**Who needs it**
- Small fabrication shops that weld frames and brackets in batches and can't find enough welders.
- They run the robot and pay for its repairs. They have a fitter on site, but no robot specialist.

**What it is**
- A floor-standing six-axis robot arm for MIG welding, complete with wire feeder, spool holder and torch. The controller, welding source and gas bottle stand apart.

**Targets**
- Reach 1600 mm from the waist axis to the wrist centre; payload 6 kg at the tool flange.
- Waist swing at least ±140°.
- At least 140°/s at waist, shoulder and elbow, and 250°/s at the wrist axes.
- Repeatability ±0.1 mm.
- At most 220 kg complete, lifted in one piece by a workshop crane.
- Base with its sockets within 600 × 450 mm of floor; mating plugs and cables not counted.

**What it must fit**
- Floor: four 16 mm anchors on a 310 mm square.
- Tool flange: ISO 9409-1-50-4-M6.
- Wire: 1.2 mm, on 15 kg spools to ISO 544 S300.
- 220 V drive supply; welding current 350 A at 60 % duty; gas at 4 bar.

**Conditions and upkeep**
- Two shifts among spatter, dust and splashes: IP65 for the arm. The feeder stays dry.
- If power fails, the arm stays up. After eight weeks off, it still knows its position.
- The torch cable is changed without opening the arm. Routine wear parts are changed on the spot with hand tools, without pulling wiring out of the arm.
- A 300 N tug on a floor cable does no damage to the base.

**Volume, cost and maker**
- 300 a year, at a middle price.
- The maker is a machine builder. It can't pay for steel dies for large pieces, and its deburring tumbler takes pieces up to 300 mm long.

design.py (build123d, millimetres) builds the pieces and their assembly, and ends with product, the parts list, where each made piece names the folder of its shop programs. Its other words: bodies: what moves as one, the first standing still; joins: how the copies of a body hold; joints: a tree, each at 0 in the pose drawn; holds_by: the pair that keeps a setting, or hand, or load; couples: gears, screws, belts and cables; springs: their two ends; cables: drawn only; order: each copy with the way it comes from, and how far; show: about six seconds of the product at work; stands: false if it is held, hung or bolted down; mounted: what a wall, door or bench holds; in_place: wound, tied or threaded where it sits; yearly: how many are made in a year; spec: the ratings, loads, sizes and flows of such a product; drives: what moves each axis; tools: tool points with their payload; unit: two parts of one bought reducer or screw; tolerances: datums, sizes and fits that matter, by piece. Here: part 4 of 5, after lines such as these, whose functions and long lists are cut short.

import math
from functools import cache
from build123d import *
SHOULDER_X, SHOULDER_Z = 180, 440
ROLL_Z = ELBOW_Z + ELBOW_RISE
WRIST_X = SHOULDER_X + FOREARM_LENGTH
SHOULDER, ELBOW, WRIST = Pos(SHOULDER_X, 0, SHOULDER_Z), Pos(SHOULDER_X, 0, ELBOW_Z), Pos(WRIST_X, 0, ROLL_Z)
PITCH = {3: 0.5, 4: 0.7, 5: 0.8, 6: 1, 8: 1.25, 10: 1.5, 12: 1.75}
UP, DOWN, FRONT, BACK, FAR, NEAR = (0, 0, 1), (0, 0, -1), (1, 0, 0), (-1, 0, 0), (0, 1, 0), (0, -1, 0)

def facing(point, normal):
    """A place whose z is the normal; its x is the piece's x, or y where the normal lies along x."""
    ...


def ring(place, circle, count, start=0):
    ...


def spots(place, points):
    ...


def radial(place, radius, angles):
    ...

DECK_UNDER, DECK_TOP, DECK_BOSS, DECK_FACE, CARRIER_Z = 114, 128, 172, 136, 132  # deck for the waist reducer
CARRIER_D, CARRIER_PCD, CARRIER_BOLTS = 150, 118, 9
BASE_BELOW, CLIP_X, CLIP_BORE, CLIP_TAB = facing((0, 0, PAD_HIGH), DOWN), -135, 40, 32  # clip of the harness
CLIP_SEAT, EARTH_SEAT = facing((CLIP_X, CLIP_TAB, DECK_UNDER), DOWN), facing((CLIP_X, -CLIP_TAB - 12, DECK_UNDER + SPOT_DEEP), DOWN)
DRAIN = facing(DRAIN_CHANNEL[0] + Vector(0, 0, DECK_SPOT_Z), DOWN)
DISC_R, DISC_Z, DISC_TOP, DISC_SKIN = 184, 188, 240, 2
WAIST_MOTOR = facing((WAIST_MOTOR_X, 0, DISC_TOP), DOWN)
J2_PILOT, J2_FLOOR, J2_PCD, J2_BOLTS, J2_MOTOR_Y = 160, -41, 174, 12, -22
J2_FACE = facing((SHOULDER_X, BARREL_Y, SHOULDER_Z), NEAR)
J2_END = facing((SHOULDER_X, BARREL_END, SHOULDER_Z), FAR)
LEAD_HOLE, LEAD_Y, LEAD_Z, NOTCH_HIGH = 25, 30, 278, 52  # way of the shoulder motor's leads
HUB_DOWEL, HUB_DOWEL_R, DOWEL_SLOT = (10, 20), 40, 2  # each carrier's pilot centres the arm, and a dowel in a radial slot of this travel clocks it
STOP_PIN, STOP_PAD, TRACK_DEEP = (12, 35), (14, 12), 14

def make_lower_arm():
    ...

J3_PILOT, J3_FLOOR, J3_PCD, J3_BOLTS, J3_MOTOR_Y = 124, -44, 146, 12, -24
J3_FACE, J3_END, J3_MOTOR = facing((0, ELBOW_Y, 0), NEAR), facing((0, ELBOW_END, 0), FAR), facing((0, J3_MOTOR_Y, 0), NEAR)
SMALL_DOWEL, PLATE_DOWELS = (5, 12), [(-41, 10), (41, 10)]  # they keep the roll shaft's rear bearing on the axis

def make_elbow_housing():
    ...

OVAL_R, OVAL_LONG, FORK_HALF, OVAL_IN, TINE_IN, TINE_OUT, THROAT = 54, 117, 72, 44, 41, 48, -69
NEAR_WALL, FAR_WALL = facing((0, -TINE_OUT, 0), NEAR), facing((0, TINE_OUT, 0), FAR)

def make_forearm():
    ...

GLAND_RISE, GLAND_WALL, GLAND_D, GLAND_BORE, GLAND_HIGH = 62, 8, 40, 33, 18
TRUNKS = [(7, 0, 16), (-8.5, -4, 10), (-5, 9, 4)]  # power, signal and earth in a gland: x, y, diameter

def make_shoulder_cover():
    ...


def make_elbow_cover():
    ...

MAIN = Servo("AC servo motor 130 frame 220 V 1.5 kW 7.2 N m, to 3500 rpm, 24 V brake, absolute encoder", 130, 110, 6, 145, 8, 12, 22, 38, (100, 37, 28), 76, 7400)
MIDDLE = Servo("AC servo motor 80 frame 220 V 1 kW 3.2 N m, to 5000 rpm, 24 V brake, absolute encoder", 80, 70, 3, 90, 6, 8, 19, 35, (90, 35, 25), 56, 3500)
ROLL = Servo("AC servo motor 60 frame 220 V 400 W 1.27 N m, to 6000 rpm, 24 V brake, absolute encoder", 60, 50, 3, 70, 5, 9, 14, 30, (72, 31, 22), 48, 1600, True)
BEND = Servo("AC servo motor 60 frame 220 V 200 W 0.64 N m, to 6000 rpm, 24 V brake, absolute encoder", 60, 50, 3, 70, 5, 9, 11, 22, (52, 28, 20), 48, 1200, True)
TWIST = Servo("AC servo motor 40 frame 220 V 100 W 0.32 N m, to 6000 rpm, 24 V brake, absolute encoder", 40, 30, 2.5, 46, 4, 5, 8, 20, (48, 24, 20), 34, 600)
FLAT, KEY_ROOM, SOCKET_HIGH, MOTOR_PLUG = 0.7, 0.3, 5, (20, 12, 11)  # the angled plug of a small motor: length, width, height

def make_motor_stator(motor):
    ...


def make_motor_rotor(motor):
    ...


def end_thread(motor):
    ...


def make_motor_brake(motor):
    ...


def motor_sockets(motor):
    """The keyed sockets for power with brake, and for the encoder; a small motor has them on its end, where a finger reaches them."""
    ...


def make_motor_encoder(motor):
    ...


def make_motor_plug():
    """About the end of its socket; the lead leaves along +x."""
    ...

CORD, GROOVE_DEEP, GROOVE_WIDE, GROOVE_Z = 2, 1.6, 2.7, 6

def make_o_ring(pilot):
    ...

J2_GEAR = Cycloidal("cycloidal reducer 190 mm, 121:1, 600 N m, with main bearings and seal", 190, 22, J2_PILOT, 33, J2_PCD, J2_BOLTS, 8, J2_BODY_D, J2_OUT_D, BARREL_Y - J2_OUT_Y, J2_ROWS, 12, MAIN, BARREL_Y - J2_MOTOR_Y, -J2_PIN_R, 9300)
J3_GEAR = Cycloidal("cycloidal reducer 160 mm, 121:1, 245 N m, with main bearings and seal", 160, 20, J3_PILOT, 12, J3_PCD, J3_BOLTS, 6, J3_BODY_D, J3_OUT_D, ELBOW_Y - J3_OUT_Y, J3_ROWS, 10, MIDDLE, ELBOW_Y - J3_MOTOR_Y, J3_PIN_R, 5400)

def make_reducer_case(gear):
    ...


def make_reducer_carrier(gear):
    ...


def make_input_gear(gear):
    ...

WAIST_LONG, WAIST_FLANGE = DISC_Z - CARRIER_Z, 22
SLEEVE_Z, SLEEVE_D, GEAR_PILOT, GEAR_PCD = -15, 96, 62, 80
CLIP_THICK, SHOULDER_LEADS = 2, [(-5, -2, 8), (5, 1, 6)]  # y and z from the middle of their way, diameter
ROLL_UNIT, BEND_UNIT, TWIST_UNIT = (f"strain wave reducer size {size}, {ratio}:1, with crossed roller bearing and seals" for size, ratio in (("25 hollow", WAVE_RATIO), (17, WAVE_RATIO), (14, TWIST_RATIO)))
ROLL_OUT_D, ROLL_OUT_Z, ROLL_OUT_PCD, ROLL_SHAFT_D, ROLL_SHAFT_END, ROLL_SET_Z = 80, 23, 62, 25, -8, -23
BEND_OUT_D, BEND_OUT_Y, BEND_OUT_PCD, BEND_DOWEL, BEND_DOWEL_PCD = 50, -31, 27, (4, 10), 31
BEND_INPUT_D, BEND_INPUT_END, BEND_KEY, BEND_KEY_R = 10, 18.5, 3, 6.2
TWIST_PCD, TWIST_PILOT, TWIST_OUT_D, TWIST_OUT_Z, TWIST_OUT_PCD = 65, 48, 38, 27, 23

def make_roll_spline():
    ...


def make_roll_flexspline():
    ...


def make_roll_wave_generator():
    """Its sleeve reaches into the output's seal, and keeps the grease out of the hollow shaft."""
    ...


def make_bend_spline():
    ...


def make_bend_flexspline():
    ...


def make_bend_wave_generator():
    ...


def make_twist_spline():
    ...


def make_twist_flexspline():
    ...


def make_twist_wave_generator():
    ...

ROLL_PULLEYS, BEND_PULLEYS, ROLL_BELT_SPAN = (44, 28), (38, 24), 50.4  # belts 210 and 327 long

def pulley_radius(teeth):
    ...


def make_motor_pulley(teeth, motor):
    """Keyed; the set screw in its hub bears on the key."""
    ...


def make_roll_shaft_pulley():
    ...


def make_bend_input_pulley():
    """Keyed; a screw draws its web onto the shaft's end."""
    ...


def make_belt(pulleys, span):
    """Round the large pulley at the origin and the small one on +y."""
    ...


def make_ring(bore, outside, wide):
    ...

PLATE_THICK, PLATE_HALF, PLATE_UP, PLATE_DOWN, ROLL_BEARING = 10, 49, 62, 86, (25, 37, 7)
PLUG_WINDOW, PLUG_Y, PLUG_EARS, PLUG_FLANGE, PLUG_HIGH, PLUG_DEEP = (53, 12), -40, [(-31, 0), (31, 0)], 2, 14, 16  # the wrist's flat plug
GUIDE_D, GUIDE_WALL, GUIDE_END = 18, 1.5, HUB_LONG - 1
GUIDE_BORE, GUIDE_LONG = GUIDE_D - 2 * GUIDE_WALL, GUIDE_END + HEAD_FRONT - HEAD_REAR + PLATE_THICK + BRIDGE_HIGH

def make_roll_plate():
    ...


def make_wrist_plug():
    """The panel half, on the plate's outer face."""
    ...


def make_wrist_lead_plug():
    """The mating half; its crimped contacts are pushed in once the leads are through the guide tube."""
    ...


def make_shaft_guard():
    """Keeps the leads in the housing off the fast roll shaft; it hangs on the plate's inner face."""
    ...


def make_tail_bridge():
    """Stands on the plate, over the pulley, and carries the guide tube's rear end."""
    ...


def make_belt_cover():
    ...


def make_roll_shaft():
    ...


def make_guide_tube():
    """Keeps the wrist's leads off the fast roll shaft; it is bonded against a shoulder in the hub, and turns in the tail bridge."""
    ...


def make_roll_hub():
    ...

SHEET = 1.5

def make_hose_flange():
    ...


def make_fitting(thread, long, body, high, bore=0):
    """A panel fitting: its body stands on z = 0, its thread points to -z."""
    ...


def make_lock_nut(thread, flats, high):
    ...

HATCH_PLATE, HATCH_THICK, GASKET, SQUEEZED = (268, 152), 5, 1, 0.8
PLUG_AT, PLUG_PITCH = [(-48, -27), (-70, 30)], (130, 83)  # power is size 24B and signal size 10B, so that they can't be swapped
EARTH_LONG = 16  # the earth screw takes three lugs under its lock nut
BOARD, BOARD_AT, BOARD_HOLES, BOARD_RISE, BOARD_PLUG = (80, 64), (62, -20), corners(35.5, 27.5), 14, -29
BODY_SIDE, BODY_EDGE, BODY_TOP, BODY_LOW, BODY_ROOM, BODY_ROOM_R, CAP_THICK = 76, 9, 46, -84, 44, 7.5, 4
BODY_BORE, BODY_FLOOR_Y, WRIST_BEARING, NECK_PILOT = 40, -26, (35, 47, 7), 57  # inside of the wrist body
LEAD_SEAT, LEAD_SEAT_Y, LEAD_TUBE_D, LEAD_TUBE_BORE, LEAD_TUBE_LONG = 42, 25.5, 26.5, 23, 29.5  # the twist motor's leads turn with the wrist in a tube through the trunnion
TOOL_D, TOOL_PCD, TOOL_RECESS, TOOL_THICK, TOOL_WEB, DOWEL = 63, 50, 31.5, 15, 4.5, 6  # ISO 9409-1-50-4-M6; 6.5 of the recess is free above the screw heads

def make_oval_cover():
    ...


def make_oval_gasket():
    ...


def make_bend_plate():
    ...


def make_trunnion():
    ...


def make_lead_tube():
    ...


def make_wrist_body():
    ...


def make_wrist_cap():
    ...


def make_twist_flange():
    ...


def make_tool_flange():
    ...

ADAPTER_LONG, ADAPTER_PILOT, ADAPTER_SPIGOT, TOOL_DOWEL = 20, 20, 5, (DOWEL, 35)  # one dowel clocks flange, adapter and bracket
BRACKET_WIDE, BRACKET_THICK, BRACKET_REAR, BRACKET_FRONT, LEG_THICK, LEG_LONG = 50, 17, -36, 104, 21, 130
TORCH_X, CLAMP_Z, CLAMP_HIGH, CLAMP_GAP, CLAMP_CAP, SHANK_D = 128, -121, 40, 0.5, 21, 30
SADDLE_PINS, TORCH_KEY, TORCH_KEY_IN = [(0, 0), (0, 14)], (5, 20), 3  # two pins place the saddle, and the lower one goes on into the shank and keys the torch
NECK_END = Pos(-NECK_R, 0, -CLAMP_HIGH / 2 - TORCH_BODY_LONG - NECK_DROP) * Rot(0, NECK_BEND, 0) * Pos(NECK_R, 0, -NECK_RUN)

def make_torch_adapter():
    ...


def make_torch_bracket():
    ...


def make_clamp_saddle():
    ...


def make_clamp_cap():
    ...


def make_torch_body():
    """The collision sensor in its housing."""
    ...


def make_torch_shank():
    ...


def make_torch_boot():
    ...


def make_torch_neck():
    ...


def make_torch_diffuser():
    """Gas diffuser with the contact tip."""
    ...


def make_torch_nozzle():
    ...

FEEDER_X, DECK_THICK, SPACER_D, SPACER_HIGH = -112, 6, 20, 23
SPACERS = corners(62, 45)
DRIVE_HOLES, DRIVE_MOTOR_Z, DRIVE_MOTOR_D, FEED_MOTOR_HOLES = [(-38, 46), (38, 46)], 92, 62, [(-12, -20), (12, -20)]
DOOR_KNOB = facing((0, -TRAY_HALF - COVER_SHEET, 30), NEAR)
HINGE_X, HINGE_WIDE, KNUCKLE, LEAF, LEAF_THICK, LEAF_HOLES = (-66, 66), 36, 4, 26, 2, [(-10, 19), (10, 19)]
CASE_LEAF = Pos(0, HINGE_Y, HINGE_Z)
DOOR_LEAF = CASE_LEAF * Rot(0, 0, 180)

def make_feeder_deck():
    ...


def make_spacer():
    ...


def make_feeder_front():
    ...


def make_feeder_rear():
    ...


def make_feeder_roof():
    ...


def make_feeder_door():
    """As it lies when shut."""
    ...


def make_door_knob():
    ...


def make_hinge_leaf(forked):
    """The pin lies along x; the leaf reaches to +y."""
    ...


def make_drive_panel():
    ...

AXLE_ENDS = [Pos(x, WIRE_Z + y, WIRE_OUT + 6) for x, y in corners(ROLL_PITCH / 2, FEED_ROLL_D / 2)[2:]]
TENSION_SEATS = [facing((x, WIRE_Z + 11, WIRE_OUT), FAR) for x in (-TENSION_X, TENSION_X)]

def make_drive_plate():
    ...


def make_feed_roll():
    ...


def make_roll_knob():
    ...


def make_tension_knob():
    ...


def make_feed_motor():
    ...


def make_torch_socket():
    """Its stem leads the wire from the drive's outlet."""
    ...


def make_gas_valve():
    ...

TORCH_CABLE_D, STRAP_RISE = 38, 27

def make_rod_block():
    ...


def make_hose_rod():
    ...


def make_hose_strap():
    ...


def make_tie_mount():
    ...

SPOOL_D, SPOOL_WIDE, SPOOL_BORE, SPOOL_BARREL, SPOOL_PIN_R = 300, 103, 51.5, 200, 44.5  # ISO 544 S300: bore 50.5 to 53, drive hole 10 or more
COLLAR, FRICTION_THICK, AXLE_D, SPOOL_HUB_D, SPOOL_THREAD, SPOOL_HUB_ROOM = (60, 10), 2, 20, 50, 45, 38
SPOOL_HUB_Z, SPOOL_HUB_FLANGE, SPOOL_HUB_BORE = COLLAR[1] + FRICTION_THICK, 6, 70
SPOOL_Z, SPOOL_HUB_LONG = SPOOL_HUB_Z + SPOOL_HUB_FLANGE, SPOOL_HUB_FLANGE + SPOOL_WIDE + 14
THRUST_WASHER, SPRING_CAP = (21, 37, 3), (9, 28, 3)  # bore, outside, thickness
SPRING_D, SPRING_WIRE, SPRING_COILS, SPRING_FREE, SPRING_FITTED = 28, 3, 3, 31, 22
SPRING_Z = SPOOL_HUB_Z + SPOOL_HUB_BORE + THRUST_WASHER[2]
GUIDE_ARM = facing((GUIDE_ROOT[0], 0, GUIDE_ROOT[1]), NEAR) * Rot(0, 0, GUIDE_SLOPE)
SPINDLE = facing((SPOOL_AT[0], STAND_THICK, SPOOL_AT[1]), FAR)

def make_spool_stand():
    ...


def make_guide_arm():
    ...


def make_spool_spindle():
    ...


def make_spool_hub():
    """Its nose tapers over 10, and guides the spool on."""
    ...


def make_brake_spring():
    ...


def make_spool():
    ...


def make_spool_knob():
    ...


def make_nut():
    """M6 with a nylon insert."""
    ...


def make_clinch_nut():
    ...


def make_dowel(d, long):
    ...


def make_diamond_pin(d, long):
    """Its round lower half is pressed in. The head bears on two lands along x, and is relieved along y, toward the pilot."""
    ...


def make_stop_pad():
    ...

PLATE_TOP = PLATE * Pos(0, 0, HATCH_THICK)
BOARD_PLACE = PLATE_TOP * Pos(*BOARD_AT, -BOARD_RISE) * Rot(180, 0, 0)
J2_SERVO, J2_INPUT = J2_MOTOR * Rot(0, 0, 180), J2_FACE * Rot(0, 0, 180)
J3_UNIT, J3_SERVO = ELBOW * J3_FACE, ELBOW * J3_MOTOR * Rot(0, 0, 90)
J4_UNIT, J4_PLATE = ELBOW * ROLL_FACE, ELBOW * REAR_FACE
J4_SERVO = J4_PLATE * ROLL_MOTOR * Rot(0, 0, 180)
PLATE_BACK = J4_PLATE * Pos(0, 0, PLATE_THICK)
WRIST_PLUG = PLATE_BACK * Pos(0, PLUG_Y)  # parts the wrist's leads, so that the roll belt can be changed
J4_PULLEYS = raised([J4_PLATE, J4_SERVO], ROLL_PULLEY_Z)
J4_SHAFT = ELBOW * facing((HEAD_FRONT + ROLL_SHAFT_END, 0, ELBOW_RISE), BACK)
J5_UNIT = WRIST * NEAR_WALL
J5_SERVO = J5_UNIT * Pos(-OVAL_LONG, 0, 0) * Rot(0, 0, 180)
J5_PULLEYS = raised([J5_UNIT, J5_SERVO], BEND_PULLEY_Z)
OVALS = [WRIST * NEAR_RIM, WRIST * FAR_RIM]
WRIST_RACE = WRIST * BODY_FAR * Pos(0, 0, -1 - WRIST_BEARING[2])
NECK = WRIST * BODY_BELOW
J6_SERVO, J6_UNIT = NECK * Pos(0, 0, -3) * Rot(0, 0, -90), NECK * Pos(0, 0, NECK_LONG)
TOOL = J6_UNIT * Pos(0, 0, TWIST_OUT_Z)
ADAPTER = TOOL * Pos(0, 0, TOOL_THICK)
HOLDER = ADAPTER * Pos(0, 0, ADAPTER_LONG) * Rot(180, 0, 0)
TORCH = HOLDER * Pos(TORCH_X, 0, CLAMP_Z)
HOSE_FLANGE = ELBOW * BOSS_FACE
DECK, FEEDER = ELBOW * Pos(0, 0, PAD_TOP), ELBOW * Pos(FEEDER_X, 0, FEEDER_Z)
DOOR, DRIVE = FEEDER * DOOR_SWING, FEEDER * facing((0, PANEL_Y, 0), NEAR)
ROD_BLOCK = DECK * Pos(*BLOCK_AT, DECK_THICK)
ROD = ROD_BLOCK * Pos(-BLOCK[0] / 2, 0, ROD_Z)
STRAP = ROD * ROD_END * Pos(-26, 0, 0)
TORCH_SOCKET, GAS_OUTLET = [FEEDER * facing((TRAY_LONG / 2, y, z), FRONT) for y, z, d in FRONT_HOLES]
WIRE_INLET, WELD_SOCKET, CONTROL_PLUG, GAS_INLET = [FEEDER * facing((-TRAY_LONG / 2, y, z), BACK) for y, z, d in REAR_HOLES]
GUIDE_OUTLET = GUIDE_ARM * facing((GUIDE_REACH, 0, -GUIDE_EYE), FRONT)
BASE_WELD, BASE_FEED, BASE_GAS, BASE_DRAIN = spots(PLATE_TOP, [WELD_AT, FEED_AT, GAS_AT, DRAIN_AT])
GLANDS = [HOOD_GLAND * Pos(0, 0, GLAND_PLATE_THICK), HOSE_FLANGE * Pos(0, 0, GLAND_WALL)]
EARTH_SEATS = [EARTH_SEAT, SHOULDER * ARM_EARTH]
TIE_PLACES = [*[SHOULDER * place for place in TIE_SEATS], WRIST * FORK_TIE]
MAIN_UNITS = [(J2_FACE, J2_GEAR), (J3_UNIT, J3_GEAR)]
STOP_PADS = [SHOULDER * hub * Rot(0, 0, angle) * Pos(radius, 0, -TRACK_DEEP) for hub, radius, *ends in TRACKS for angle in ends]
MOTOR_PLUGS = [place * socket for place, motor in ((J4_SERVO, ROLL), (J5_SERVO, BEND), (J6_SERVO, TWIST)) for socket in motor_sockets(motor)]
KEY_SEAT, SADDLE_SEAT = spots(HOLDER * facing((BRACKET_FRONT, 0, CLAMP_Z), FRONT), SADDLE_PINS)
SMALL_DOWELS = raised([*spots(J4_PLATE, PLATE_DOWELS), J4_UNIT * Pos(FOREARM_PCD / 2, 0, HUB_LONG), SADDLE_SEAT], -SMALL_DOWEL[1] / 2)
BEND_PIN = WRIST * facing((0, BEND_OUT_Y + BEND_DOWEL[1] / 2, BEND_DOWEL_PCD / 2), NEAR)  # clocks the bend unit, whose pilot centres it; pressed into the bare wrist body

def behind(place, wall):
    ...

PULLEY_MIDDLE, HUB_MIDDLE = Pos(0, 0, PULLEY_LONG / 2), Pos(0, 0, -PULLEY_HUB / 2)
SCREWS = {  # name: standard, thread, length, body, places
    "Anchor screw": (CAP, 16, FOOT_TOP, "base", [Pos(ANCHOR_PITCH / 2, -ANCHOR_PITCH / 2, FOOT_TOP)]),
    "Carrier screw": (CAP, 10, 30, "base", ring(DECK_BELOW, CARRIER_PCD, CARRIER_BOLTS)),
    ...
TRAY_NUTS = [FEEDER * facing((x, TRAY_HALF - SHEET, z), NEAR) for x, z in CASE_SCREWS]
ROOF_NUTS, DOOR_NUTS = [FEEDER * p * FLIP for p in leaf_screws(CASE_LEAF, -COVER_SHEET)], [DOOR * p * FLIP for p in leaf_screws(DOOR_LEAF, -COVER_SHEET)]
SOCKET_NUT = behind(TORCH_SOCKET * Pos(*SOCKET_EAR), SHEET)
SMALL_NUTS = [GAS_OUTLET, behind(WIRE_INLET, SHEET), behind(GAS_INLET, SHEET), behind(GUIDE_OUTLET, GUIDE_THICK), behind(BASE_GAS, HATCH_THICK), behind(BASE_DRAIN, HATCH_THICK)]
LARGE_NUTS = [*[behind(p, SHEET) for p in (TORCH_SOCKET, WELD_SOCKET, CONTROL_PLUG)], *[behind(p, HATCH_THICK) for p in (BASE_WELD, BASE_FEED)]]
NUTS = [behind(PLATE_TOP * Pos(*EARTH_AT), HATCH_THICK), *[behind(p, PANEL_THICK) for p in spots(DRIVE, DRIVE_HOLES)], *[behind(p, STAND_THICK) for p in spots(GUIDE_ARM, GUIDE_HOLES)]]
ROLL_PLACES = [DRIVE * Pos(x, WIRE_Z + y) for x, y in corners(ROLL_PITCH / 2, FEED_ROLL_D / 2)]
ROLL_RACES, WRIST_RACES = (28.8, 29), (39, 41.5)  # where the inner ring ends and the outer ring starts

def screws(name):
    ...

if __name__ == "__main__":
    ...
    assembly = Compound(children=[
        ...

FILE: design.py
        J2_FACE * Pos(0, 0, -GROOVE_Z) * make_o_ring(J2_PILOT),  # Shoulder O ring-1
        J2_SERVO * make_motor_stator(MAIN),  # Main motor stator-2
        J2_SERVO * make_motor_rotor(MAIN),  # Main motor rotor-2
        J2_SERVO * make_motor_brake(MAIN),  # Main motor brake-2
        J2_SERVO * make_motor_encoder(MAIN),  # Main motor encoder-2
        J2_END * make_shoulder_cover(),  # Shoulder cover-1

        SHOULDER * make_lower_arm(),  # Lower arm-1
        *[place * make_tie_mount() for place in TIE_PLACES],  # Tie mount
        *[place * Pos(0, HUB_DOWEL_R, gear.out_z - HUB_DOWEL[1] / 2) * make_dowel(*HUB_DOWEL) for place, gear in MAIN_UNITS],  # Hub dowel
        *[place * Pos(gear.pin_x, 0) * make_dowel(*STOP_PIN) for place, gear in MAIN_UNITS],  # Stop pin
        *[place * make_stop_pad() for place in STOP_PADS],  # Stop pad
        ELBOW * make_elbow_housing(),  # Elbow housing-1
        J3_UNIT * make_reducer_case(J3_GEAR),  # Elbow reducer case-1
        J3_UNIT * make_reducer_carrier(J3_GEAR),  # Elbow reducer carrier-1
        J3_UNIT * Rot(0, 0, 90) * make_input_gear(J3_GEAR),  # Elbow input gear-1
        J3_UNIT * Pos(0, 0, -GROOVE_Z) * make_o_ring(J3_PILOT),  # Elbow O ring-1
        J3_SERVO * make_motor_stator(MIDDLE),  # Elbow motor stator-1
        J3_SERVO * make_motor_rotor(MIDDLE),  # Elbow motor rotor-1
        J3_SERVO * make_motor_brake(MIDDLE),  # Elbow motor brake-1
        J3_SERVO * make_motor_encoder(MIDDLE),  # Elbow motor encoder-1
        ELBOW * J3_END * make_elbow_cover(),  # Elbow cover-1
        HOSE_FLANGE * make_hose_flange(),  # Hose flange-1
        J4_UNIT * make_roll_spline(),  # Roll circular spline-1
        J4_UNIT * make_roll_flexspline(),  # Roll flexspline-1
        J4_UNIT * make_roll_wave_generator(),  # Roll wave generator-1
        J4_SHAFT * make_roll_shaft(),  # Roll shaft-1
        J4_PLATE * make_roll_plate(),  # Roll motor plate-1
        *[place * make_dowel(*SMALL_DOWEL) for place in SMALL_DOWELS],  # Small dowel
        J4_PLATE * make_shaft_guard(),  # Shaft guard-1
        PLATE_BACK * make_tail_bridge(),  # Tail bridge-1
        WRIST_PLUG * make_wrist_plug(),  # Wrist plug-1
        WRIST_PLUG * make_wrist_lead_plug(),  # Wrist lead plug-1
        *[place * make_motor_plug() for place in MOTOR_PLUGS],  # Motor plug
        J4_PLATE * make_ring(ROLL_BEARING[0], ROLL_RACES[0], ROLL_BEARING[2]),  # Roll bearing inner ring-1
        J4_PLATE * make_ring(ROLL_RACES[1], *ROLL_BEARING[1:]),  # Roll bearing outer ring-1
        J4_SERVO * make_motor_stator(ROLL),  # Roll motor stator-1
        J4_SERVO * make_motor_rotor(ROLL),  # Roll motor rotor-1
        J4_SERVO * make_motor_brake(ROLL),  # Roll motor brake-1
        J4_SERVO * make_motor_encoder(ROLL),  # Roll motor encoder-1
        J4_PULLEYS[0] * make_roll_shaft_pulley(),  # Roll shaft pulley-1
        J4_PULLEYS[1] * make_motor_pulley(ROLL_PULLEYS[1], ROLL),  # Roll motor pulley-1
        J4_PULLEYS[0] * PULLEY_MIDDLE * make_belt(ROLL_PULLEYS, ROLL_BELT_SPAN),  # Roll belt-1
        PLATE_BACK * make_belt_cover(),  # Belt cover-1
        J4_UNIT * make_roll_hub(),  # Roll hub-1
        J4_UNIT * Pos(0, 0, GUIDE_END - GUIDE_LONG) * make_guide_tube(),  # Guide tube-1
        WRIST * make_forearm(),  # Forearm-1
        J5_UNIT * make_bend_spline(),  # Bend circular spline-1
        J5_UNIT * make_bend_flexspline(),  # Bend flexspline-1
        J5_UNIT * make_bend_wave_generator(),  # Bend wave generator-1
        BEND_PIN * make_diamond_pin(*BEND_DOWEL),  # Bend dowel
        J5_UNIT * make_bend_plate(),  # Bend motor plate-1
        J5_SERVO * make_motor_stator(BEND),  # Bend motor stator-1
        J5_SERVO * make_motor_rotor(BEND),  # Bend motor rotor-1
        J5_SERVO * make_motor_brake(BEND),  # Bend motor brake-1
        J5_SERVO * make_motor_encoder(BEND),  # Bend motor encoder-1
        J5_PULLEYS[0] * make_bend_input_pulley(),  # Bend input pulley-1
        J5_PULLEYS[1] * make_motor_pulley(BEND_PULLEYS[1], BEND),  # Bend motor pulley-1
        J5_PULLEYS[0] * PULLEY_MIDDLE * Rot(0, 0, 90) * make_belt(BEND_PULLEYS, OVAL_LONG),  # Bend belt-1
        WRIST * FAR_WALL * make_trunnion(),  # Trunnion-1
        WRIST_RACE * make_ring(WRIST_BEARING[0], WRIST_RACES[0], WRIST_BEARING[2]),  # Wrist bearing inner ring-1
        WRIST_RACE * make_ring(WRIST_RACES[0] + 0.1, *WRIST_BEARING[1:]),  # Wrist bearing outer ring-1
        *[rim * make_oval_gasket() for rim in OVALS],  # Oval gasket
        *[rim * Pos(0, 0, SQUEEZED) * make_oval_cover() for rim in OVALS],  # Oval cover
        WRIST * make_wrist_body(),  # Wrist body-1
        WRIST * facing((0, LEAD_SEAT_Y, 0), FAR) * make_lead_tube(),  # Lead tube-1
        WRIST * Pos(0, 0, BODY_TOP) * make_wrist_cap(),  # Wrist cap-1
        NECK * make_twist_flange(),  # Twist motor flange-1
        J6_SERVO * make_motor_stator(TWIST),  # Twist motor stator-1
        J6_SERVO * make_motor_rotor(TWIST),  # Twist motor rotor-1
        J6_SERVO * make_motor_brake(TWIST),  # Twist motor brake-1
        J6_SERVO * make_motor_encoder(TWIST),  # Twist motor encoder-1
        J6_UNIT * make_twist_spline(),  # Twist circular spline-1
        J6_UNIT * make_twist_flexspline(),  # Twist flexspline-1
        J6_UNIT * Rot(0, 0, -90) * make_twist_wave_generator(),  # Twist wave generator-1
        TOOL * make_tool_flange(),  # Tool flange-1
        ADAPTER * Pos(TOOL_PCD / 2, 0, -8) * make_dowel(*TOOL_DOWEL),  # Dowel-1
        ADAPTER * make_torch_adapter(),  # Torch adapter-1
        HOLDER * make_torch_bracket(),  # Torch bracket-1
        KEY_SEAT * Pos(0, 0, TORCH_X - BRACKET_FRONT - SHANK_D / 2 + TORCH_KEY_IN - TORCH_KEY[1]) * make_dowel(*TORCH_KEY),  # Torch key-1
        TORCH * Rot(0, 0, 180) * make_clamp_saddle(),  # Clamp saddle-1
        TORCH * make_clamp_cap(),  # Clamp cap-1
        TORCH * make_torch_shank(),  # Torch shank-1
        TORCH * make_torch_boot(),  # Torch boot-1
        TORCH * make_torch_body(),  # Collision sensor-1
        TORCH * make_torch_neck(),  # Torch neck-1
        TORCH * NECK_END * make_torch_diffuser(),  # Contact tip-1
        TORCH * NECK_END * make_torch_nozzle(),  # Gas nozzle-1
        DECK * make_feeder_deck(),  # Feeder deck-1
        *[place * make_spacer() for place in spots(FEEDER * Pos(0, 0, -SPACER_HIGH), SPACERS)],  # Insulator
        FEEDER * make_feeder_front(),  # Feeder front-1
        FEEDER * make_feeder_rear(),  # Feeder rear-1
        FEEDER * make_feeder_roof(),  # Feeder roof-1
        DOOR * make_feeder_door(),  # Feeder door-1
        DOOR * DOOR_KNOB * make_door_knob(),  # Door knob-1
        *[FEEDER * Pos(x, 0, 0) * CASE_LEAF * make_hinge_leaf(True) for x in HINGE_X],  # Fixed hinge leaf
        *[DOOR * Pos(x, 0, 0) * DOOR_LEAF * make_hinge_leaf(False) for x in HINGE_X],  # Moving hinge leaf
        *[place * make_clinch_nut() for place in TRAY_NUTS + ROOF_NUTS + DOOR_NUTS + [SOCKET_NUT]],  # Clinch nut
        FEEDER * make_drive_panel(),  # Drive panel-1
        DRIVE * make_drive_plate(),  # Wire drive plate-1
        DRIVE * Pos(0, DRIVE_MOTOR_Z) * make_feed_motor(),  # Wire drive motor-1
        ROLL_PLACES[0] * make_feed_roll(),  # Outlet pressure roll-1
        ROLL_PLACES[1] * make_feed_roll(),  # Inlet pressure roll-1
        *[place * make_feed_roll() for place in ROLL_PLACES[2:]],  # Feed roll
        *[DRIVE * place * make_roll_knob() for place in AXLE_ENDS],  # Roll knob
        *[DRIVE * place * make_tension_knob() for place in TENSION_SEATS],  # Tension knob
        TORCH_SOCKET * make_torch_socket(),  # Torch socket-1
        *[place * make_fitting(24, 16, 34, 20) for place in (WELD_SOCKET, BASE_WELD)],  # Welding socket
        *[place * make_fitting(12, 12, 16, 20, 4) for place in (GAS_INLET, BASE_GAS)],  # Gas coupling
        *[place * make_fitting(24, 16, 28, 22) for place in (CONTROL_PLUG, BASE_FEED)],  # Control plug
        *[place * make_fitting(12, 12, 17, 22, 3) for place in (WIRE_INLET, GUIDE_OUTLET)],  # Conduit coupling
        behind(GAS_OUTLET, SHEET) * make_gas_valve(),  # Gas valve-1
        *[place * make_lock_nut(12, 17, 5) for place in SMALL_NUTS],  # Small lock nut
        *[place * make_lock_nut(24, 30, 6) for place in LARGE_NUTS],  # Large lock nut
        *[place * make_nut() for place in NUTS],  # Nut
        ROD_BLOCK * make_rod_block(),  # Rod block-1
        ROD * make_hose_rod(),  # Hose rod-1
        STRAP * make_hose_strap(),  # Hose strap-1
        Pos() * make_spool_stand(),  # Spool stand-1
        GUIDE_ARM * make_guide_arm(),  # Guide arm-1
        SPINDLE * make_spool_spindle(),  # Spool spindle-1
        SPINDLE * Pos(0, 0, COLLAR[1]) * make_ring(AXLE_D + 0.5, COLLAR[0], FRICTION_THICK),  # Friction washer-1
        SPINDLE * Pos(0, 0, SPOOL_HUB_Z) * make_spool_hub(),  # Spool hub-1
        SPINDLE * Pos(0, 0, SPRING_Z - THRUST_WASHER[2]) * make_ring(*THRUST_WASHER),  # Thrust washer-1
        SPINDLE * Pos(0, 0, SPRING_Z) * make_brake_spring(),  # Brake spring-1
        SPINDLE * Pos(0, 0, SPRING_Z + SPRING_FITTED) * make_ring(*SPRING_CAP),  # Spring cap-1
        SPINDLE * Pos(0, 0, SPOOL_Z) * make_spool(),  # Wire spool-1
        SPINDLE * Pos(0, 0, SPOOL_Z + SPOOL_WIDE) * make_spool_knob(),  # Spool knob-1
        *screws("Anchor screw"),  # Anchor screw
        *screws("Carrier screw"),  # Carrier screw
        *screws("Tube screw"),  # Tube screw
        *screws("Floor cover screw"),  # Floor cover screw
        *screws("Clip screw"),  # Clip screw
        *screws("Base earth screw"),  # Base earth screw
        *screws("Connector plate screw"),  # Connector plate screw
        *screws("Plug screw"),  # Plug screw
        *screws("Earth screw"),  # Earth screw
        *screws("Board screw"),  # Board screw
        *screws("Centre gear screw"),  # Centre gear screw
        *screws("Waist case screw"),  # Waist case screw
        *screws("Waist grease plug"),  # Waist grease plug
        *screws("Shoulder outlet plug"),  # Shoulder outlet plug
        *screws("Pinion set screw"),  # Pinion set screw
        *screws("Waist motor screw"),  # Waist motor screw
        *screws("Hood screw"),  # Hood screw
        *screws("Gland plate screw"),  # Gland plate screw
        *screws("Shoulder case screw"),  # Shoulder case screw
        *screws("Shoulder motor screw"),  # Shoulder motor screw
        *screws("Shoulder input screw"),  # Shoulder input screw
        *screws("Shoulder cover screw"),  # Shoulder cover screw
        *screws("Shoulder hub screw"),  # Shoulder hub screw
        *screws("Elbow hub screw"),  # Elbow hub screw
        *screws("Grease plug"),  # Grease plug
        *screws("Arm earth screw"),  # Arm earth screw
        *screws("Tie mount screw"),  # Tie mount screw
        *screws("Elbow case screw"),  # Elbow case screw
        *screws("Elbow motor screw"),  # Elbow motor screw
        *screws("Elbow input screw"),  # Elbow input screw
        *screws("Elbow cover screw"),  # Elbow cover screw
        *screws("Elbow outlet plug"),  # Elbow outlet plug
        *screws("Roll case screw"),  # Roll case screw
        *screws("Roll shaft set screw"),  # Roll shaft set screw
        *screws("Roll pulley set screw"),  # Roll pulley set screw
        *screws("Guard screw"),  # Guard screw
        *screws("Bridge screw"),  # Bridge screw
        *screws("Wrist plug screw"),  # Wrist plug screw
        *screws("Roll motor screw"),  # Roll motor screw
        *screws("Roll plate screw"),  # Roll plate screw
        *screws("Belt cover screw"),  # Belt cover screw
        *screws("Hose flange screw"),  # Hose flange screw
        *screws("Roll hub screw"),  # Roll hub screw
        *screws("Forearm screw"),  # Forearm screw
        *screws("Bend case screw"),  # Bend case screw
        *screws("Bend input screw"),  # Bend input screw
        *screws("Bend pulley set screw"),  # Bend pulley set screw
        *screws("Fork tie screw"),  # Fork tie screw
        *screws("Fork screw"),  # Fork screw
        *screws("Bend motor screw"),  # Bend motor screw
        *screws("Bend plate screw"),  # Bend plate screw
        *screws("Trunnion screw"),  # Trunnion screw
        *screws("Oval cover screw"),  # Oval cover screw
        *screws("Bend output screw"),  # Bend output screw
        *screws("Wrist cap screw"),  # Wrist cap screw
        *screws("Twist motor screw"),  # Twist motor screw
        *screws("Twist input screw"),  # Twist input screw
        *screws("Twist case screw"),  # Twist case screw
        *screws("Tool flange screw"),  # Tool flange screw
        *screws("Torch bracket screw"),  # Torch bracket screw
        *screws("Saddle screw"),  # Saddle screw
        *screws("Clamp screw"),  # Clamp screw
        *screws("Deck screw"),  # Deck screw
        *screws("Spacer screw"),  # Spacer screw
        *screws("Panel screw"),  # Panel screw
        *screws("Tray screw"),  # Tray screw
        *screws("Feed motor screw"),  # Feed motor screw
        *screws("Wire drive screw"),  # Wire drive screw
        *screws("Roof screw"),  # Roof screw
        *screws("Roof hinge screw"),  # Roof hinge screw
        *screws("Door hinge screw"),  # Door hinge screw
        *screws("Door knob screw"),  # Door knob screw
        *screws("Socket screw"),  # Socket screw
        *screws("Rod block screw"),  # Rod block screw
        *screws("Rod set screw"),  # Rod set screw
        *screws("Spool stand screw"),  # Spool stand screw
        *screws("Guide arm screw"),  # Guide arm screw
        *screws("Spindle screw"),  # Spindle screw
        *screws("Brake screw"),  # Brake screw
    ])


# ---------------------------------------------------------------- the product
def xyz(place):
    return [round(v, 3) for v in place.position]


def way(place):
    return [round(v, 6) for v in Plane(place).z_dir]


def made(name, material, finish):
    return {name: {"folder": name.lower().replace(" ", "_"), "material": material, "finish": finish}}


def bought(name, sold_as, finish, material, grams, threads=()):
    return {name: {"bought": sold_as, "finish": finish, "material": material, "grams": grams, **({"threads": list(threads)} if threads else {})}}


def threads(places, d, depth, pitch=None, male=False):
    return [{"male": male, "d": d, "pitch": pitch or PITCH[d], "from": xyz(p), "to": xyz(p * Pos(0, 0, -depth))} for p in places]


def servo(name, motor):
    face = threads(ring(Pos(), motor.pcd, 4, 45), motor.bolt, motor.flange) if motor.tapped_face else ()
    end = () if motor.tapped_face else threads([Pos(0, 0, motor.shaft_long)], *end_thread(motor))
    sockets = threads(motor_sockets(motor), motor.socket_d, SOCKET_HIGH, 1, True) if motor.small else ()
    return {**bought(f"{name} motor stator", motor.name, "black paint", "aluminium", motor.grams * 0.55, face), **bought(f"{name} motor rotor", motor.name, "steel", "steel", motor.grams * 0.22, end),
            **bought(f"{name} motor brake", motor.name, "dark grey paint", "steel", motor.grams * 0.18), **bought(f"{name} motor encoder", motor.name, "#a02020 plastic", "aluminium", motor.grams * 0.05, sockets)}


def cycloidal(name, gear):
    return {**bought(f"{name} reducer case", gear.name, WHITE, "steel", gear.grams * 0.42), **bought(f"{name} input gear", gear.name, "steel", "steel", gear.grams * 0.03),
            **bought(f"{name} reducer carrier", gear.name, "steel", "steel", gear.grams * 0.55, threads(spots(Pos(0, 0, gear.out_z), gear.rows), gear.row_bolt, 19))}


def strain_wave(name, unit, grams, finish, output, inner=()):
    return {**bought(f"{name} circular spline", unit, finish, "steel", grams * 0.55), **bought(f"{name} flexspline", unit, "steel", "steel", grams * 0.32, output), **bought(f"{name} wave generator", unit, "steel", "steel", grams * 0.13, inner)}


def pulley(name, teeth, bore, holes=()):
    return bought(name, f"timing pulley HTD 3M, {teeth} teeth, {bore}", "aluminium", "aluminium", teeth, holes)


def motor_pulley(name, teeth, motor):
    r = pulley_radius(teeth)
    return pulley(name, teeth, f"flanged, bore {motor.shaft} with keyway", threads(radial(HUB_MIDDLE, r, [0]), 3, r - motor.key_r - KEY_ROOM))


def dowels(**sizes):
    return {name.replace("_", " "): {"bought": f"ISO2338 {d}x{long}"} for name, (d, long) in sizes.items()}


def fitting(name, sold_as, finish, material, grams, d, long):
    return bought(name, sold_as, finish, material, grams, threads([Pos()], d, long, 1.5, True))


def lock_nut(name, d, high, grams):
    return bought(name, f"lock nut M{d}x1.5", "nickel", "brass", grams, threads([Pos(0, 0, high)], d, high, 1.5))


def copies(name, count=1, first=1):
    return [f"{name}-{k}" for k in range(first, first + count)]


def one(*names):
    return [n if n[-1].isdigit() else f"{n}-1" for n in names]


def fixed_parts(name, number=1):
    return [f"{name} motor {part}-{number}" for part in ("stator", "brake", "encoder")]


def whole_motor(name, number=1):
    return [*fixed_parts(name, number), f"{name} motor rotor-{number}"]


def wave_unit(name):
    return one(f"{name} circular spline", f"{name} flexspline", f"{name} wave generator")


def step(names, direction=None, travel=60):
    names = one(names) if isinstance(names, str) and names[0] != "@" else [names] if isinstance(names, str) else names
    return {"put": names, "from": list(direction), "travel": travel} if direction else {"put": names}


def around(name, *moves):
    return {"put": one(name), "path": [[round(v, 1) for v in move] for move in moves]}


def drive_in(*names, only=None):
    """Screws of one direction go in together."""
    steps = []
    for name in names:
        standard, d, length, body, places = SCREWS[name]
        by_way = {}
        for k, place in enumerate(places, 1):
            if only in (None, k):
                by_way.setdefault(tuple(way(place)), []).append(f"{name}-{k}")
        steps += [step(group, direction, length + 5) for direction, group in by_way.items()]
    return steps


def group(name, direction, travel, *steps):
    return [{"group": name, "steps": list(steps)}, step(f"@{name}", direction, travel)]


def hinge(name, on, moves, place, axis, limits=None):
    return {"name": name, "type": "hinge", "on": on, "moves": moves, "at": xyz(place), "axis": list(axis), **({"range": limits} if limits else {})}


WHITE, BLACK, IRON, CAST_ALU, ALU, SHEET_STEEL, MILD = "#eef1ee paint", "#17171c paint", "ductile iron", "aluminium A356", "aluminium 6061-T6", "steel DC01", "mild steel S235"
STRONG = "structural steel S355"
WAIST_UNIT = "hollow cycloidal reducer 222 mm, 32.54:1, 490 N m, with main bearings and seal"
WIRE_DRIVE, MIG_TORCH, TORQUE_HINGE = "four-roll wire drive 24 V 80 W with encoder and insulated wire path", "air-cooled MIG robot torch 350 A with insulated shank and collision sensor", "torque hinge 36 mm, 2.5 N m"
SLEEVE_GLAND, WRIST_CONNECTOR = "conduit gland M40 with multi-hole seal and strain relief, IP66", "keyed and latched panel connector pair, 24 crimp poles and screen, 600 V 9 A"
WIRE_DRIVE_PARTS = one("Wire drive plate", "Wire drive motor", "Inlet pressure roll", "Outlet pressure roll")
TORCH_PARTS = one("Torch shank", "Torch boot", "Collision sensor", "Torch neck", "Contact tip", "Gas nozzle")
BODIES = {
    "base": [],
    "turret": [*one("Turret", "Waist reducer case", "Waist O ring", "Lip seal", "Stop peg", "Stop buffer", "Waist hood", "Gland plate", "Sleeve gland", "Hood gland seal", "Gland nut", "Shoulder reducer case", "Stop pin",
                    "Shoulder O ring", "Shoulder cover", "Spool stand", "Guide arm", "Spool spindle", "Friction washer", "Thrust washer", "Brake spring", "Spring cap", "Conduit coupling-2", "Small lock nut-4",
                    "Hood grommet", "Turret grommet"), *copies("Nut", 2, 4), *fixed_parts("Main"), *fixed_parts("Main", 2)],
    "waist input": one("Waist reducer input", "Centre gear"),
    "waist rotor": one("Main motor rotor", "Waist pinion"),
    "shoulder rotor": one("Main motor rotor-2", "Shoulder input gear"),
    "spool": one("Spool hub", "Wire spool", "Spool knob"),
    "lower arm": [*one("Lower arm", "Shoulder reducer carrier", "Elbow reducer carrier", "Earth washer-2"), *copies("Tie mount", 4), *copies("Hub dowel", 2), *copies("Stop pad", 4)],
    "elbow": [*one("Elbow housing", "Elbow reducer case", "Stop pin-2", "Elbow O ring", "Elbow cover", "Hose flange", "Sleeve gland-2", "Elbow gland seal", "Gland nut-2", "Roll circular spline", "Roll motor plate",
                   "Roll bearing outer ring", "Roll belt", "Shaft guard", "Tail bridge", "Wrist plug", "Wrist lead plug", "Belt cover", "Feeder deck", "Feeder front", "Feeder rear", "Feeder roof", "Drive panel",
                   "Torch socket", "Clinch nut-13", "Welding socket", "Control plug", "Conduit coupling", "Gas coupling", "Gas valve", "Rod block", "Hose rod", "Hose strap"),
              *fixed_parts("Elbow"), *fixed_parts("Roll"), *copies("Motor plug", 2), *copies("Small dowel", 2), *copies("Insulator", 4), *copies("Fixed hinge leaf", 2), *copies("Clinch nut", 8),
              *copies("Small lock nut", 3), *copies("Large lock nut", 3), *WIRE_DRIVE_PARTS, *copies("Feed roll", 2), *copies("Roll knob", 2), *copies("Tension knob", 2), *copies("Nut", 2, 2)],
    "door": [*one("Feeder door", "Door knob"), *copies("Moving hinge leaf", 2), *copies("Clinch nut", 4, 9)],
    "elbow rotor": one("Elbow motor rotor", "Elbow input gear"),
    "roll input": one("Roll wave generator", "Roll shaft", "Roll bearing inner ring", "Roll shaft pulley"),
    "roll rotor": one("Roll motor rotor", "Roll motor pulley"),
    "forearm": [*one("Forearm", "Roll flexspline", "Roll hub", "Small dowel-3", "Guide tube", "Bend circular spline", "Bend motor plate", "Bend belt", "Trunnion", "Wrist bearing inner ring", "Tie mount-5"), *fixed_parts("Bend"),
                *copies("Motor plug", 2, 3), *copies("Oval gasket", 2), *copies("Oval cover", 2)],
    "bend input": one("Bend wave generator", "Bend input pulley"),
    "bend rotor": one("Bend motor rotor", "Bend motor pulley"),
    "wrist": [*one("Wrist body", "Wrist cap", "Bend flexspline", "Wrist bearing outer ring", "Lead tube", "Twist motor flange", "Twist circular spline", "Bend dowel"), *fixed_parts("Twist"), *copies("Motor plug", 2, 5)],
    "twist rotor": one("Twist motor rotor", "Twist wave generator"),
    "flange": [*one("Tool flange", "Twist flexspline", "Dowel", "Torch adapter", "Torch bracket", "Small dowel-4", "Torch key", "Clamp saddle", "Clamp cap"), *TORCH_PARTS],
}


# ---------------------------------------------------------------- cables
def cable(d, *route, finish="black rubber"):
    """Points are (body, x, y, z) and a direction, or else the cable heads from the point before to the point after."""
    through = []
    for k, (body, x, y, z, *heading) in enumerate(route):
        before, after = Vector(route[max(k - 1, 0)][1:4]), Vector(route[min(k + 1, len(route) - 1)][1:4])
        here = Vector(x, y, z)
        heading = Vector(heading[0]) if heading else sum((v.normalized() for v in (here - before, after - here) if v.length), Vector())
        through.append([body, [round(v, 1) for v in here], [round(v, 3) for v in heading.normalized()]])
    return {"d": d, "finish": finish, "through": through}


def out_of(body, place, height=0):
    return body, *xyz(place * Pos(0, 0, height)), way(place)


def into(body, place, height=0):
    return body, *xyz(place * Pos(0, 0, height)), [-v for v in way(place)]


def socket(body, place, motor, k):
    """Socket 0 takes power, earth and brake; socket 1 the encoder."""
    plug = facing((MOTOR_PLUG[0] - MOTOR_PLUG[1] / 2, 0, 0.5), FRONT) if motor.small else Pos()
    return into(body, place * motor_sockets(motor)[k] * plug)


def from_plug(k, across, down):
    return out_of("base", behind(PLATE_TOP * Pos(*PLUG_AT[k]) * Pos(across, down), 16))


WAIST_LOOP = [((CLIP_X, 0, DECK_UNDER - CLIP_THICK - CLIP_BORE / 2 - 0.5), FRONT), ((-66, -46, 70), (0.6, -0.75, -0.3)), ((0, -112, 50), (0.9, -0.42, -0.1)), ((85, -100, 46), (0.8, 0.6, 0)), ((134, -12, 46), (0.1, 1, 0)),
              ((122, 84, 46), (-0.45, 0.9, 0)), ((62, 126, 46), BACK), ((0, 64, 46), NEAR), ((0, 0, 112), UP)]  # the bundle's middle and heading


def up_waist(x, y):
    """From the clip in a free loop round the drum, and up the cable tube at (x, y): the waist's twist spreads over 1 m of lead."""
    offset, last, route = Vector(x, y), Vector(UP), [("turret", x, y, DISC_TOP + 4, UP)]
    for point, heading in WAIST_LOOP[::-1]:
        if angle := round(last.get_angle(Vector(heading)), 3):
            offset = offset.rotate(Axis((0, 0, 0), last.cross(Vector(heading))), angle)
        route.insert(0, ("base", *(Vector(point) + offset), heading))
        last = Vector(heading)
    return route


def to_shoulder_motor(k):
    y, z, rise = LEAD_Y + SHOULDER_LEADS[k][0], LEAD_Z + SHOULDER_LEADS[k][1], SHOULDER_Z + 8.4 * (2 * k - 1)
    return [("turret", 36, y, z, FRONT), ("turret", 72, y, z, FRONT), ("turret", 108, y - 4, z + 38, UP), ("turret", 106, y - 12, rise - 32, UP), ("turret", 106, y + 22, rise, FAR), ("turret", 106, 103, rise, FAR),
            socket("turret", J2_SERVO, MAIN, k)]


def out_of_hood(k):
    return [out_of("turret", GLANDS[0] * Pos(*TRUNKS[k][:2]), height) for height in (-17, GLAND_HIGH)]


def into_elbow(k):
    return [into("elbow", GLANDS[1] * Pos(*TRUNKS[k][:2]), height) for height in (GLAND_HIGH, -17)]


def from_trunk(k, across, up):
    """Inside the elbow's gland each trunk parts into four leads."""
    return into("elbow", GLANDS[1] * Pos(*TRUNKS[k][:2]) * Pos(across, up), -17)


def to_elbow_motor(k):
    x = SHOULDER_X + 8.4 * (2 * k - 1)
    return [("elbow", x + 12 - 8 * k, -32, 1304), ("elbow", x, 6, 1312, FAR), ("elbow", x, 36.5, 1280, DOWN), ("elbow", x, 36.5, 1200, DOWN), ("elbow", x, 60, 1175, FAR), ("elbow", x, 92, 1175, FAR),
            socket("elbow", J3_SERVO, MIDDLE, k)]


def to_roll_motor(k):
    """With slack to plug the motor in before it goes into the housing."""
    z, y = (J4_SERVO * motor_sockets(ROLL)[k]).position.Z, -35 - 5 * k
    return [("elbow", 242, y - 5, 1272 - 6 * k, FRONT), ("elbow", 286, y - 4, 1272 - 6 * k, FRONT), ("elbow", 305, y, (1272 - 6 * k + z) / 2, DOWN), ("elbow", 286, y + 6, z, BACK), socket("elbow", J4_SERVO, ROLL, k)]


def to_wrist_plug(k):
    """A loop on top of the shaft guard lets the motor plate be drawn out."""
    out, back, z = -30 - 5 * k, 7 * k + 2, 1324
    return [("elbow", 222 + 2 * k, -46, 1300 - 2 * k), ("elbow", 266, out, z, FRONT), ("elbow", 266 + (back - out) / 2, (out + back) / 2, z, FAR), ("elbow", 266, back, z, BACK),
            into("elbow", behind(WRIST_PLUG * Pos(back - 7, 0), PLUG_DEEP))]


def through_roll(y, z):
    """From the wrist plug round in the belt cover, and forward in the guide tube."""
    return [out_of("elbow", WRIST_PLUG * Pos(y * (2.5 - z / 2.4), 0), PLUG_HIGH), ("elbow", 87.2 + z, y * (1.75 - z / 4.8), ROLL_Z + 18, DOWN), ("elbow", 104, y, ROLL_Z + z, FRONT), ("forearm", 366, y, ROLL_Z + z, FRONT)]


def to_bend_motor(k):
    z = ROLL_Z + 14 * k - 7
    return [("forearm", 690, 8, z), ("forearm", 736, 22, z), ("forearm", 757, 42, z, (0.4, 1, 0)), socket("forearm", J5_SERVO, BEND, k)]

def to_twist_motor(k):
    """Once round in a loose coil under the far cover, which winds in from 38 to 25 radius as the wrist bends up; then through the lead tube."""
    y, coil = 60.5 + 5 * k, []
    for n in range(5):
        r, a = 40 - 1.2 * n, math.radians(90 * n - 90)
        coil.append(("forearm" if n < 4 else "wrist", WRIST_X + r * math.cos(a), y, ROLL_Z + r * math.sin(a), (-math.sin(a), 0, math.cos(a))))
    return [("forearm", 690, 8 - 5 * k, ROLL_Z - 16 - 4 * k), ("forearm", 752, 37 + k, ROLL_Z - 19 - 5 * k), ("forearm", 796, y - 2, ROLL_Z - 33), ("forearm", 850, y - 3, ROLL_Z - 37, FRONT), *coil,
            ("wrist", WRIST_X + 14, y, ROLL_Z - 21, UP), ("wrist", WRIST_X + 11, y, ROLL_Z - 12.5, (-0.63, 0, 0.78)), ("wrist", WRIST_X + 1.5 - 3.5 * k, 45.5, ROLL_Z - 1 + 4 * k, NEAR), socket("wrist", J6_SERVO, TWIST, k)]


# The controller and the welding source stand apart; their cables end at the connector plate.
# 220 V, three phases from six amplifiers, rated 7 A for 1.5 kW, 5 A for 1 kW and up to 2.8 A for the wrist, and three times that for moments: power plug (40 A poles for waist and shoulder, 16 A for the rest),
# then a lead to the power socket of each motor; those of bend and twist pass the wrist plug.
# The amplifiers limit each motor's current and heat, and the controller holds the breaker and fuses.
# Earth: power plug, earth screw of the connector plate, and from there a lead each to the earth screws of base and lower arm; each link with a motor through the earth core of that motor's lead.
# 24 V, 4 A from the controller's brake outputs: power plug, a pair in each motor lead. The stop buttons open the controller's contactors, which cuts the drives and sets the brakes.
# 5 V, 1.5 A and the serial lines from the amplifiers: signal plug, then a screened lead to the socket of each encoder.
# 3.6 V, 1 mA from the battery board: signal plug, a pair in each encoder lead; it keeps the turn counts without power.
# 24 V, 4 A from the feeder amplifier, on doubled poles: control plugs of base and feeder, wire drive motor and gas valve.
# 24 V, 20 mA from a safety input, through the collision sensor's closed contact: control plugs, a lead across the feeder to the torch socket's two pins, torch cable, sensor lead.
# 40 V, 350 A at 60 % duty from the welding source, in 70 mm2: welding sockets, torch socket, torch cable, contact tip; it returns through the work.
# Shielding gas, 4 bar, 15 l/min: gas couplings, valve, torch cable, nozzle. Leads and hoses that share a sleeve are drawn as that sleeve
WELD_LEAD = 17
WELD_MOUTH, WELD_SPLIT, WELD_WAY = Vector(-205, 300, 62), Vector(150, -246, 1246), (-0.5, 0.6, 0.7)  # the two ends of the welding lines' open sleeve, and its last heading
CABLES = [
    cable(8, from_plug(0, -30, 6), *up_waist(-11, -8), ("turret", -13, -8.4, 356, UP), socket("turret", WAIST_MOTOR, MAIN, 0)),  # waist motor
    cable(6, from_plug(1, -16, 0), *up_waist(-3, -3), ("turret", -14, 0, 356, UP), socket("turret", WAIST_MOTOR, MAIN, 1)),
    cable(8, from_plug(0, -16, 6), *up_waist(4, -13), *to_shoulder_motor(0)),  # shoulder motor
    cable(6, from_plug(1, -4, 0), *up_waist(13, -4), ("turret", 11, 18, 276), *to_shoulder_motor(1)),
    cable(TRUNKS[0][2], from_plug(0, 14, 2), *up_waist(0, 11), *out_of_hood(0)),  # power trunk
    cable(TRUNKS[1][2], from_plug(1, 12, 0), *up_waist(-13, 4), ("turret", -22, 38, 298), *out_of_hood(1)),  # signal trunk
    cable(TRUNKS[2][2], out_of("base", NUTS[0] * Pos(-4, 0), 7), *up_waist(11.5, 7), ("turret", 4, 34, 268), *out_of_hood(2), finish="green plastic"),  # earth of the lower arm
    cable(4, ("lower arm", 176, -262, 480), ("lower arm", 160, -190, 502), into("lower arm", EARTH_SEATS[1], 6), finish="green plastic"),
    cable(4, out_of("base", BOARD_PLACE * Pos(BOARD_PLUG, 0), 8), ("base", -250, -4, 90, (0, -1, -0.6)), into("base", behind(PLATE_TOP * Pos(*PLUG_AT[1]) * Pos(26, -8), 16))),  # encoder battery
    cable(4, from_plug(0, 46, 8), ("base", -244, 26, 72, (0, 1, -1)), into("base", NUTS[0], EARTH_LONG - HATCH_THICK), finish="green plastic"),  # earth
    cable(4, out_of("base", NUTS[0] * Pos(0, 4), 7), ("base", -200, -10, 36), ("base", CLIP_X - 14, EARTH_SEAT.position.Y, 62), into("base", EARTH_SEAT, 6), finish="green plastic"),
    cable(6, out_of("base", DRAIN, 16), ("base", -60, 44, 70), ("base", -150, 52, 62, BACK), into("base", behind(BASE_DRAIN, 12)), finish="white plastic"),  # grease drain
    cable(36, out_of("turret", GLANDS[0], GLAND_HIGH), ("turret", -149, 239, 276, BACK), ("turret", -292, 128, 218), ("turret", -312, -40, 194), ("turret", -286, -175, 184), ("turret", -190, -274, 172), ("turret", -55, -307, 196),
          ("turret", 68, -333, 281), ("lower arm", 172, -296, 426), ("lower arm", 180, -219, 545), ("lower arm", 180, -198, 640, UP), ("lower arm", 180, -206, 770), ("lower arm", 180, -182, 925, UP),
          ("lower arm", 182, -200, 1024), ("lower arm", 190, -270, 1094), ("elbow", 199, -302, 1176), ("elbow", 208, -226, 1270), into("elbow", GLANDS[1], GLAND_HIGH)),  # one sleeve from gland to gland holds the trunks
    cable(TRUNKS[0][2], *into_elbow(0)), cable(TRUNKS[1][2], *into_elbow(1)),
    cable(6, from_trunk(0, -4, 3), *to_elbow_motor(0)), cable(5, from_trunk(1, -2, 2), *to_elbow_motor(1)),
    cable(5, from_trunk(0, 3, -4), *to_roll_motor(0)), cable(5, from_trunk(1, 0, -3), *to_roll_motor(1)),
    *[cable(4.5, from_trunk(trunk, across, up), *to_wrist_plug(k)) for k, (trunk, across, up) in enumerate(((1, 1, 3), (1, 3, 0), (0, 1, 5), (0, 5, 1)))],
    *[cable(4.5, *through_roll(-2.4, 4.8 * k - 2.4), *to_bend_motor(k)) for k in (0, 1)],
    *[cable(4.5, *through_roll(2.4, 2.4 - 4.8 * k), *to_twist_motor(k)) for k in (0, 1)],
    # Welding lead, feeder lead and gas hose run outside the robot, in an open sleeve of their own; its loop on the floor lets the waist turn
    *[cable(d, out_of("base", behind(place, long)), ("base", *(WELD_MOUTH + Vector(0, 0, up)), FAR), finish=finish)
      for d, place, long, up, finish in ((WELD_LEAD, BASE_WELD, 16, 6, "black rubber"), (8, BASE_FEED, 16, -6, "black rubber"), (8, BASE_GAS, 12, -10, "blue plastic"))],
    cable(30, ("base", *WELD_MOUTH, FAR), ("base", -236, 456, 21), ("base", -378, 583, 16, BACK), ("base", -476, 482, 30, NEAR), ("base", -362, 295, 120), ("turret", -266, 117, 190), ("turret", -276, -30, 202),
          ("turret", -258, -160, 202), ("turret", -180, -241, 186), ("turret", -66, -273, 200), ("turret", 43, -300, 278), ("lower arm", 139, -283, 422), ("lower arm", 150, -254, 545), ("lower arm", 176, -257, 650),
          ("lower arm", 180, -263, 770), ("lower arm", 172, -250, 940), ("lower arm", 152, -246, 1030), ("lower arm", 156, -264, 1110), ("elbow", 167, -270, 1182), ("elbow", *WELD_SPLIT, WELD_WAY)),
    cable(WELD_LEAD, ("elbow", *WELD_SPLIT, WELD_WAY), ("elbow", 60, -150, 1284), ("elbow", -77, -30, 1296), ("elbow", -128, 14, 1372, UP), into("elbow", WELD_SOCKET, 20)),
    cable(8, ("elbow", *(WELD_SPLIT + Vector(6, 8, -4)), WELD_WAY), ("elbow", 62, -134, 1270), ("elbow", -65, 20, 1320), ("elbow", -108, 64, 1378, UP), into("elbow", GAS_INLET, 20)),
    cable(8, ("elbow", *(WELD_SPLIT + Vector(6, 0, 8)), WELD_WAY), ("elbow", 68, -138, 1296), ("elbow", -75, 14, 1335), ("elbow", -122, 55, 1408, UP), into("elbow", CONTROL_PLUG, 22)),
    cable(WELD_LEAD, out_of("elbow", behind(WELD_SOCKET, 16)), ("elbow", 96, 31, 1427, FRONT), ("elbow", 159, 25, 1466, (0.5, -0.45, 0.75)), into("elbow", TORCH_SOCKET * facing((12, 0, -12), FRONT))),
    cable(8, out_of("elbow", behind(GAS_INLET, 12)), into("elbow", behind(GAS_OUTLET, SHEET), 42), finish="blue plastic"),
    cable(5, out_of("elbow", behind(CONTROL_PLUG * Pos(-3, -3), 16)), into("elbow", DRIVE * Pos(0, DRIVE_MOTOR_Z) * facing((-22, 0, -86), BACK))),
    cable(4, out_of("elbow", behind(CONTROL_PLUG * Pos(4, 4), 16)), ("elbow", 100, 76, 1446, FRONT), ("elbow", 163, 68, 1433, (1, 0, -1))),
    cable(4, out_of("elbow", behind(CONTROL_PLUG * Pos(-5, 3), 16)), ("elbow", -10, 50, 1490, UP), ("elbow", 40, 40, 1534, FRONT), ("elbow", 140, 30, 1534, FRONT), ("elbow", 176, -16, 1530, NEAR),
          into("elbow", TORCH_SOCKET * facing((0, 12, -14), FAR))),  # collision sensor's contact
    cable(TORCH_CABLE_D, out_of("elbow", TORCH_SOCKET, 26), ("elbow", 400, -22, 1480), ("elbow", *xyz(STRAP * Pos(0, 0, STRAP_RISE)), (1, 0, 0.1)), ("elbow", 880, 0, 1463), ("flange", 1060, 0, 1400),
          ("flange", 1100, 0, 1278), ("flange", 1044, 0, 1128), into("flange", TORCH, 76)),  # torch cable
    cable(8, ("flange", 1062, 0, 1110), ("flange", 1062, -8, 1040, DOWN), ("flange", 1058, -8, 979, DOWN)),  # collision sensor
    cable(6, out_of("elbow", GAS_OUTLET, 12), ("elbow", 262, 62, 1415), ("elbow", 328, 25, 1448), ("elbow", 322, -14, 1490), ("elbow", 270, -30, 1508), finish="blue plastic"),
    cable(12, out_of("turret", GUIDE_OUTLET, 22), ("turret", -420, 25, 872), ("turret", -600, -10, 905), ("turret", -870, -20, 905), ("turret", -985, -20, 1100), ("elbow", -816, -20, 1315), ("elbow", -502, -25, 1417),
          ("elbow", -245, -35, 1478), into("elbow", WIRE_INLET, 22)),  # wire conduit
]

product = {
    "name": "Six-axis arc welding robot, 1600 mm",
    "yearly": 300,
    "pieces": {
        **made("Base", IRON, WHITE), **made("Turret", IRON, WHITE), **made("Lower arm", IRON, WHITE),
        **made("Elbow housing", CAST_ALU, WHITE), **made("Forearm", CAST_ALU, WHITE), **made("Waist hood", CAST_ALU, WHITE),
        **made("Shoulder cover", CAST_ALU, WHITE), **made("Elbow cover", CAST_ALU, WHITE), **made("Belt cover", "ABS", "#eef1ee plastic"),
        **made("Floor cover", SHEET_STEEL, WHITE), **made("Connector plate", MILD, WHITE), **made("Connector gasket", "rubber NBR", "black rubber"), **made("Battery board", "FR4", "green plastic"),
        **made("Cable tube", "steel C45", "blackened steel"), **made("Centre gear", "alloy steel 42CrMo4", "steel"), **made("Waist pinion", "alloy steel 42CrMo4", "steel"),
        **made("Hose flange", ALU, WHITE), **made("Roll motor plate", ALU, WHITE), **made("Roll shaft", "steel C45", "blackened steel"), **made("Roll hub", ALU, WHITE), **made("Guide tube", ALU, "aluminium"),
        **made("Oval cover", "aluminium 5052-H32", WHITE), **made("Oval gasket", "rubber NBR", "light grey rubber"), **made("Bend motor plate", MILD, "zinc steel"), **made("Trunnion", "steel C45", "blackened steel"),
        **made("Wrist body", ALU, WHITE), **made("Wrist cap", "aluminium 5052-H32", WHITE), **made("Twist motor flange", ALU, WHITE), **made("Tool flange", "steel C45", "blackened steel"),
        **made("Torch adapter", ALU, "aluminium"), **made("Torch bracket", ALU, "aluminium"), **made("Clamp saddle", ALU, "aluminium"), **made("Clamp cap", ALU, "aluminium"),
        **made("Feeder deck", "aluminium 5052-H32", "aluminium"), **made("Feeder front", SHEET_STEEL, BLACK), **made("Feeder rear", SHEET_STEEL, BLACK),
        **made("Feeder roof", SHEET_STEEL, BLACK), **made("Feeder door", SHEET_STEEL, "#8e9098 paint"), **made("Drive panel", SHEET_STEEL, BLACK),
        **made("Rod block", ALU, BLACK), **made("Hose rod", "alloy steel 42CrMo4", BLACK), **made("Spool stand", STRONG, BLACK), **made("Guide arm", STRONG, BLACK), **made("Spool spindle", ALU, "aluminium"),
        **made("Gland plate", "aluminium 5052-H32", WHITE), **made("Shaft guard", "PA12", "dark grey plastic"), **made("Tail bridge", "PA12", "dark grey plastic"), **made("Lead tube", "acetal (POM)", "white plastic"),
        **made("Brake spring", "spring steel", "steel"),
        **servo("Main", MAIN), **servo("Elbow", MIDDLE), **servo("Roll", ROLL), **servo("Bend", BEND), **servo("Twist", TWIST),
        **bought("Waist reducer case", WAIST_UNIT, "steel", "steel", 6500),
        **bought("Waist reducer carrier", WAIST_UNIT, "steel", "steel", 7200, threads(ring(Pos(0, 0, WAIST_LONG), CARRIER_PCD, CARRIER_BOLTS), 10, 19)),
        **bought("Waist reducer input", WAIST_UNIT, "steel", "steel", 900, threads(ring(Pos(0, 0, -5), GEAR_PCD, 6), 5, 10)),
        **cycloidal("Shoulder", J2_GEAR), **cycloidal("Elbow", J3_GEAR),
        **strain_wave("Roll", ROLL_UNIT, 1700, "steel", threads(ring(Pos(0, 0, ROLL_OUT_Z), ROLL_OUT_PCD, 8), 5, 12), threads(radial(Pos(0, 0, ROLL_SET_Z), 18, [0]), 4, 6.5)),
        **strain_wave("Bend", BEND_UNIT, 600, "steel", threads(ring(facing((0, 0, -TINE_OUT - BEND_OUT_Y), DOWN), BEND_OUT_PCD, 6), 5, 10), threads([Pos(0, 0, BEND_INPUT_END)], 4, 9)),
        **strain_wave("Twist", TWIST_UNIT, 520, WHITE, threads(ring(Pos(0, 0, TWIST_OUT_Z), TWIST_OUT_PCD, 6), 4, 9)),
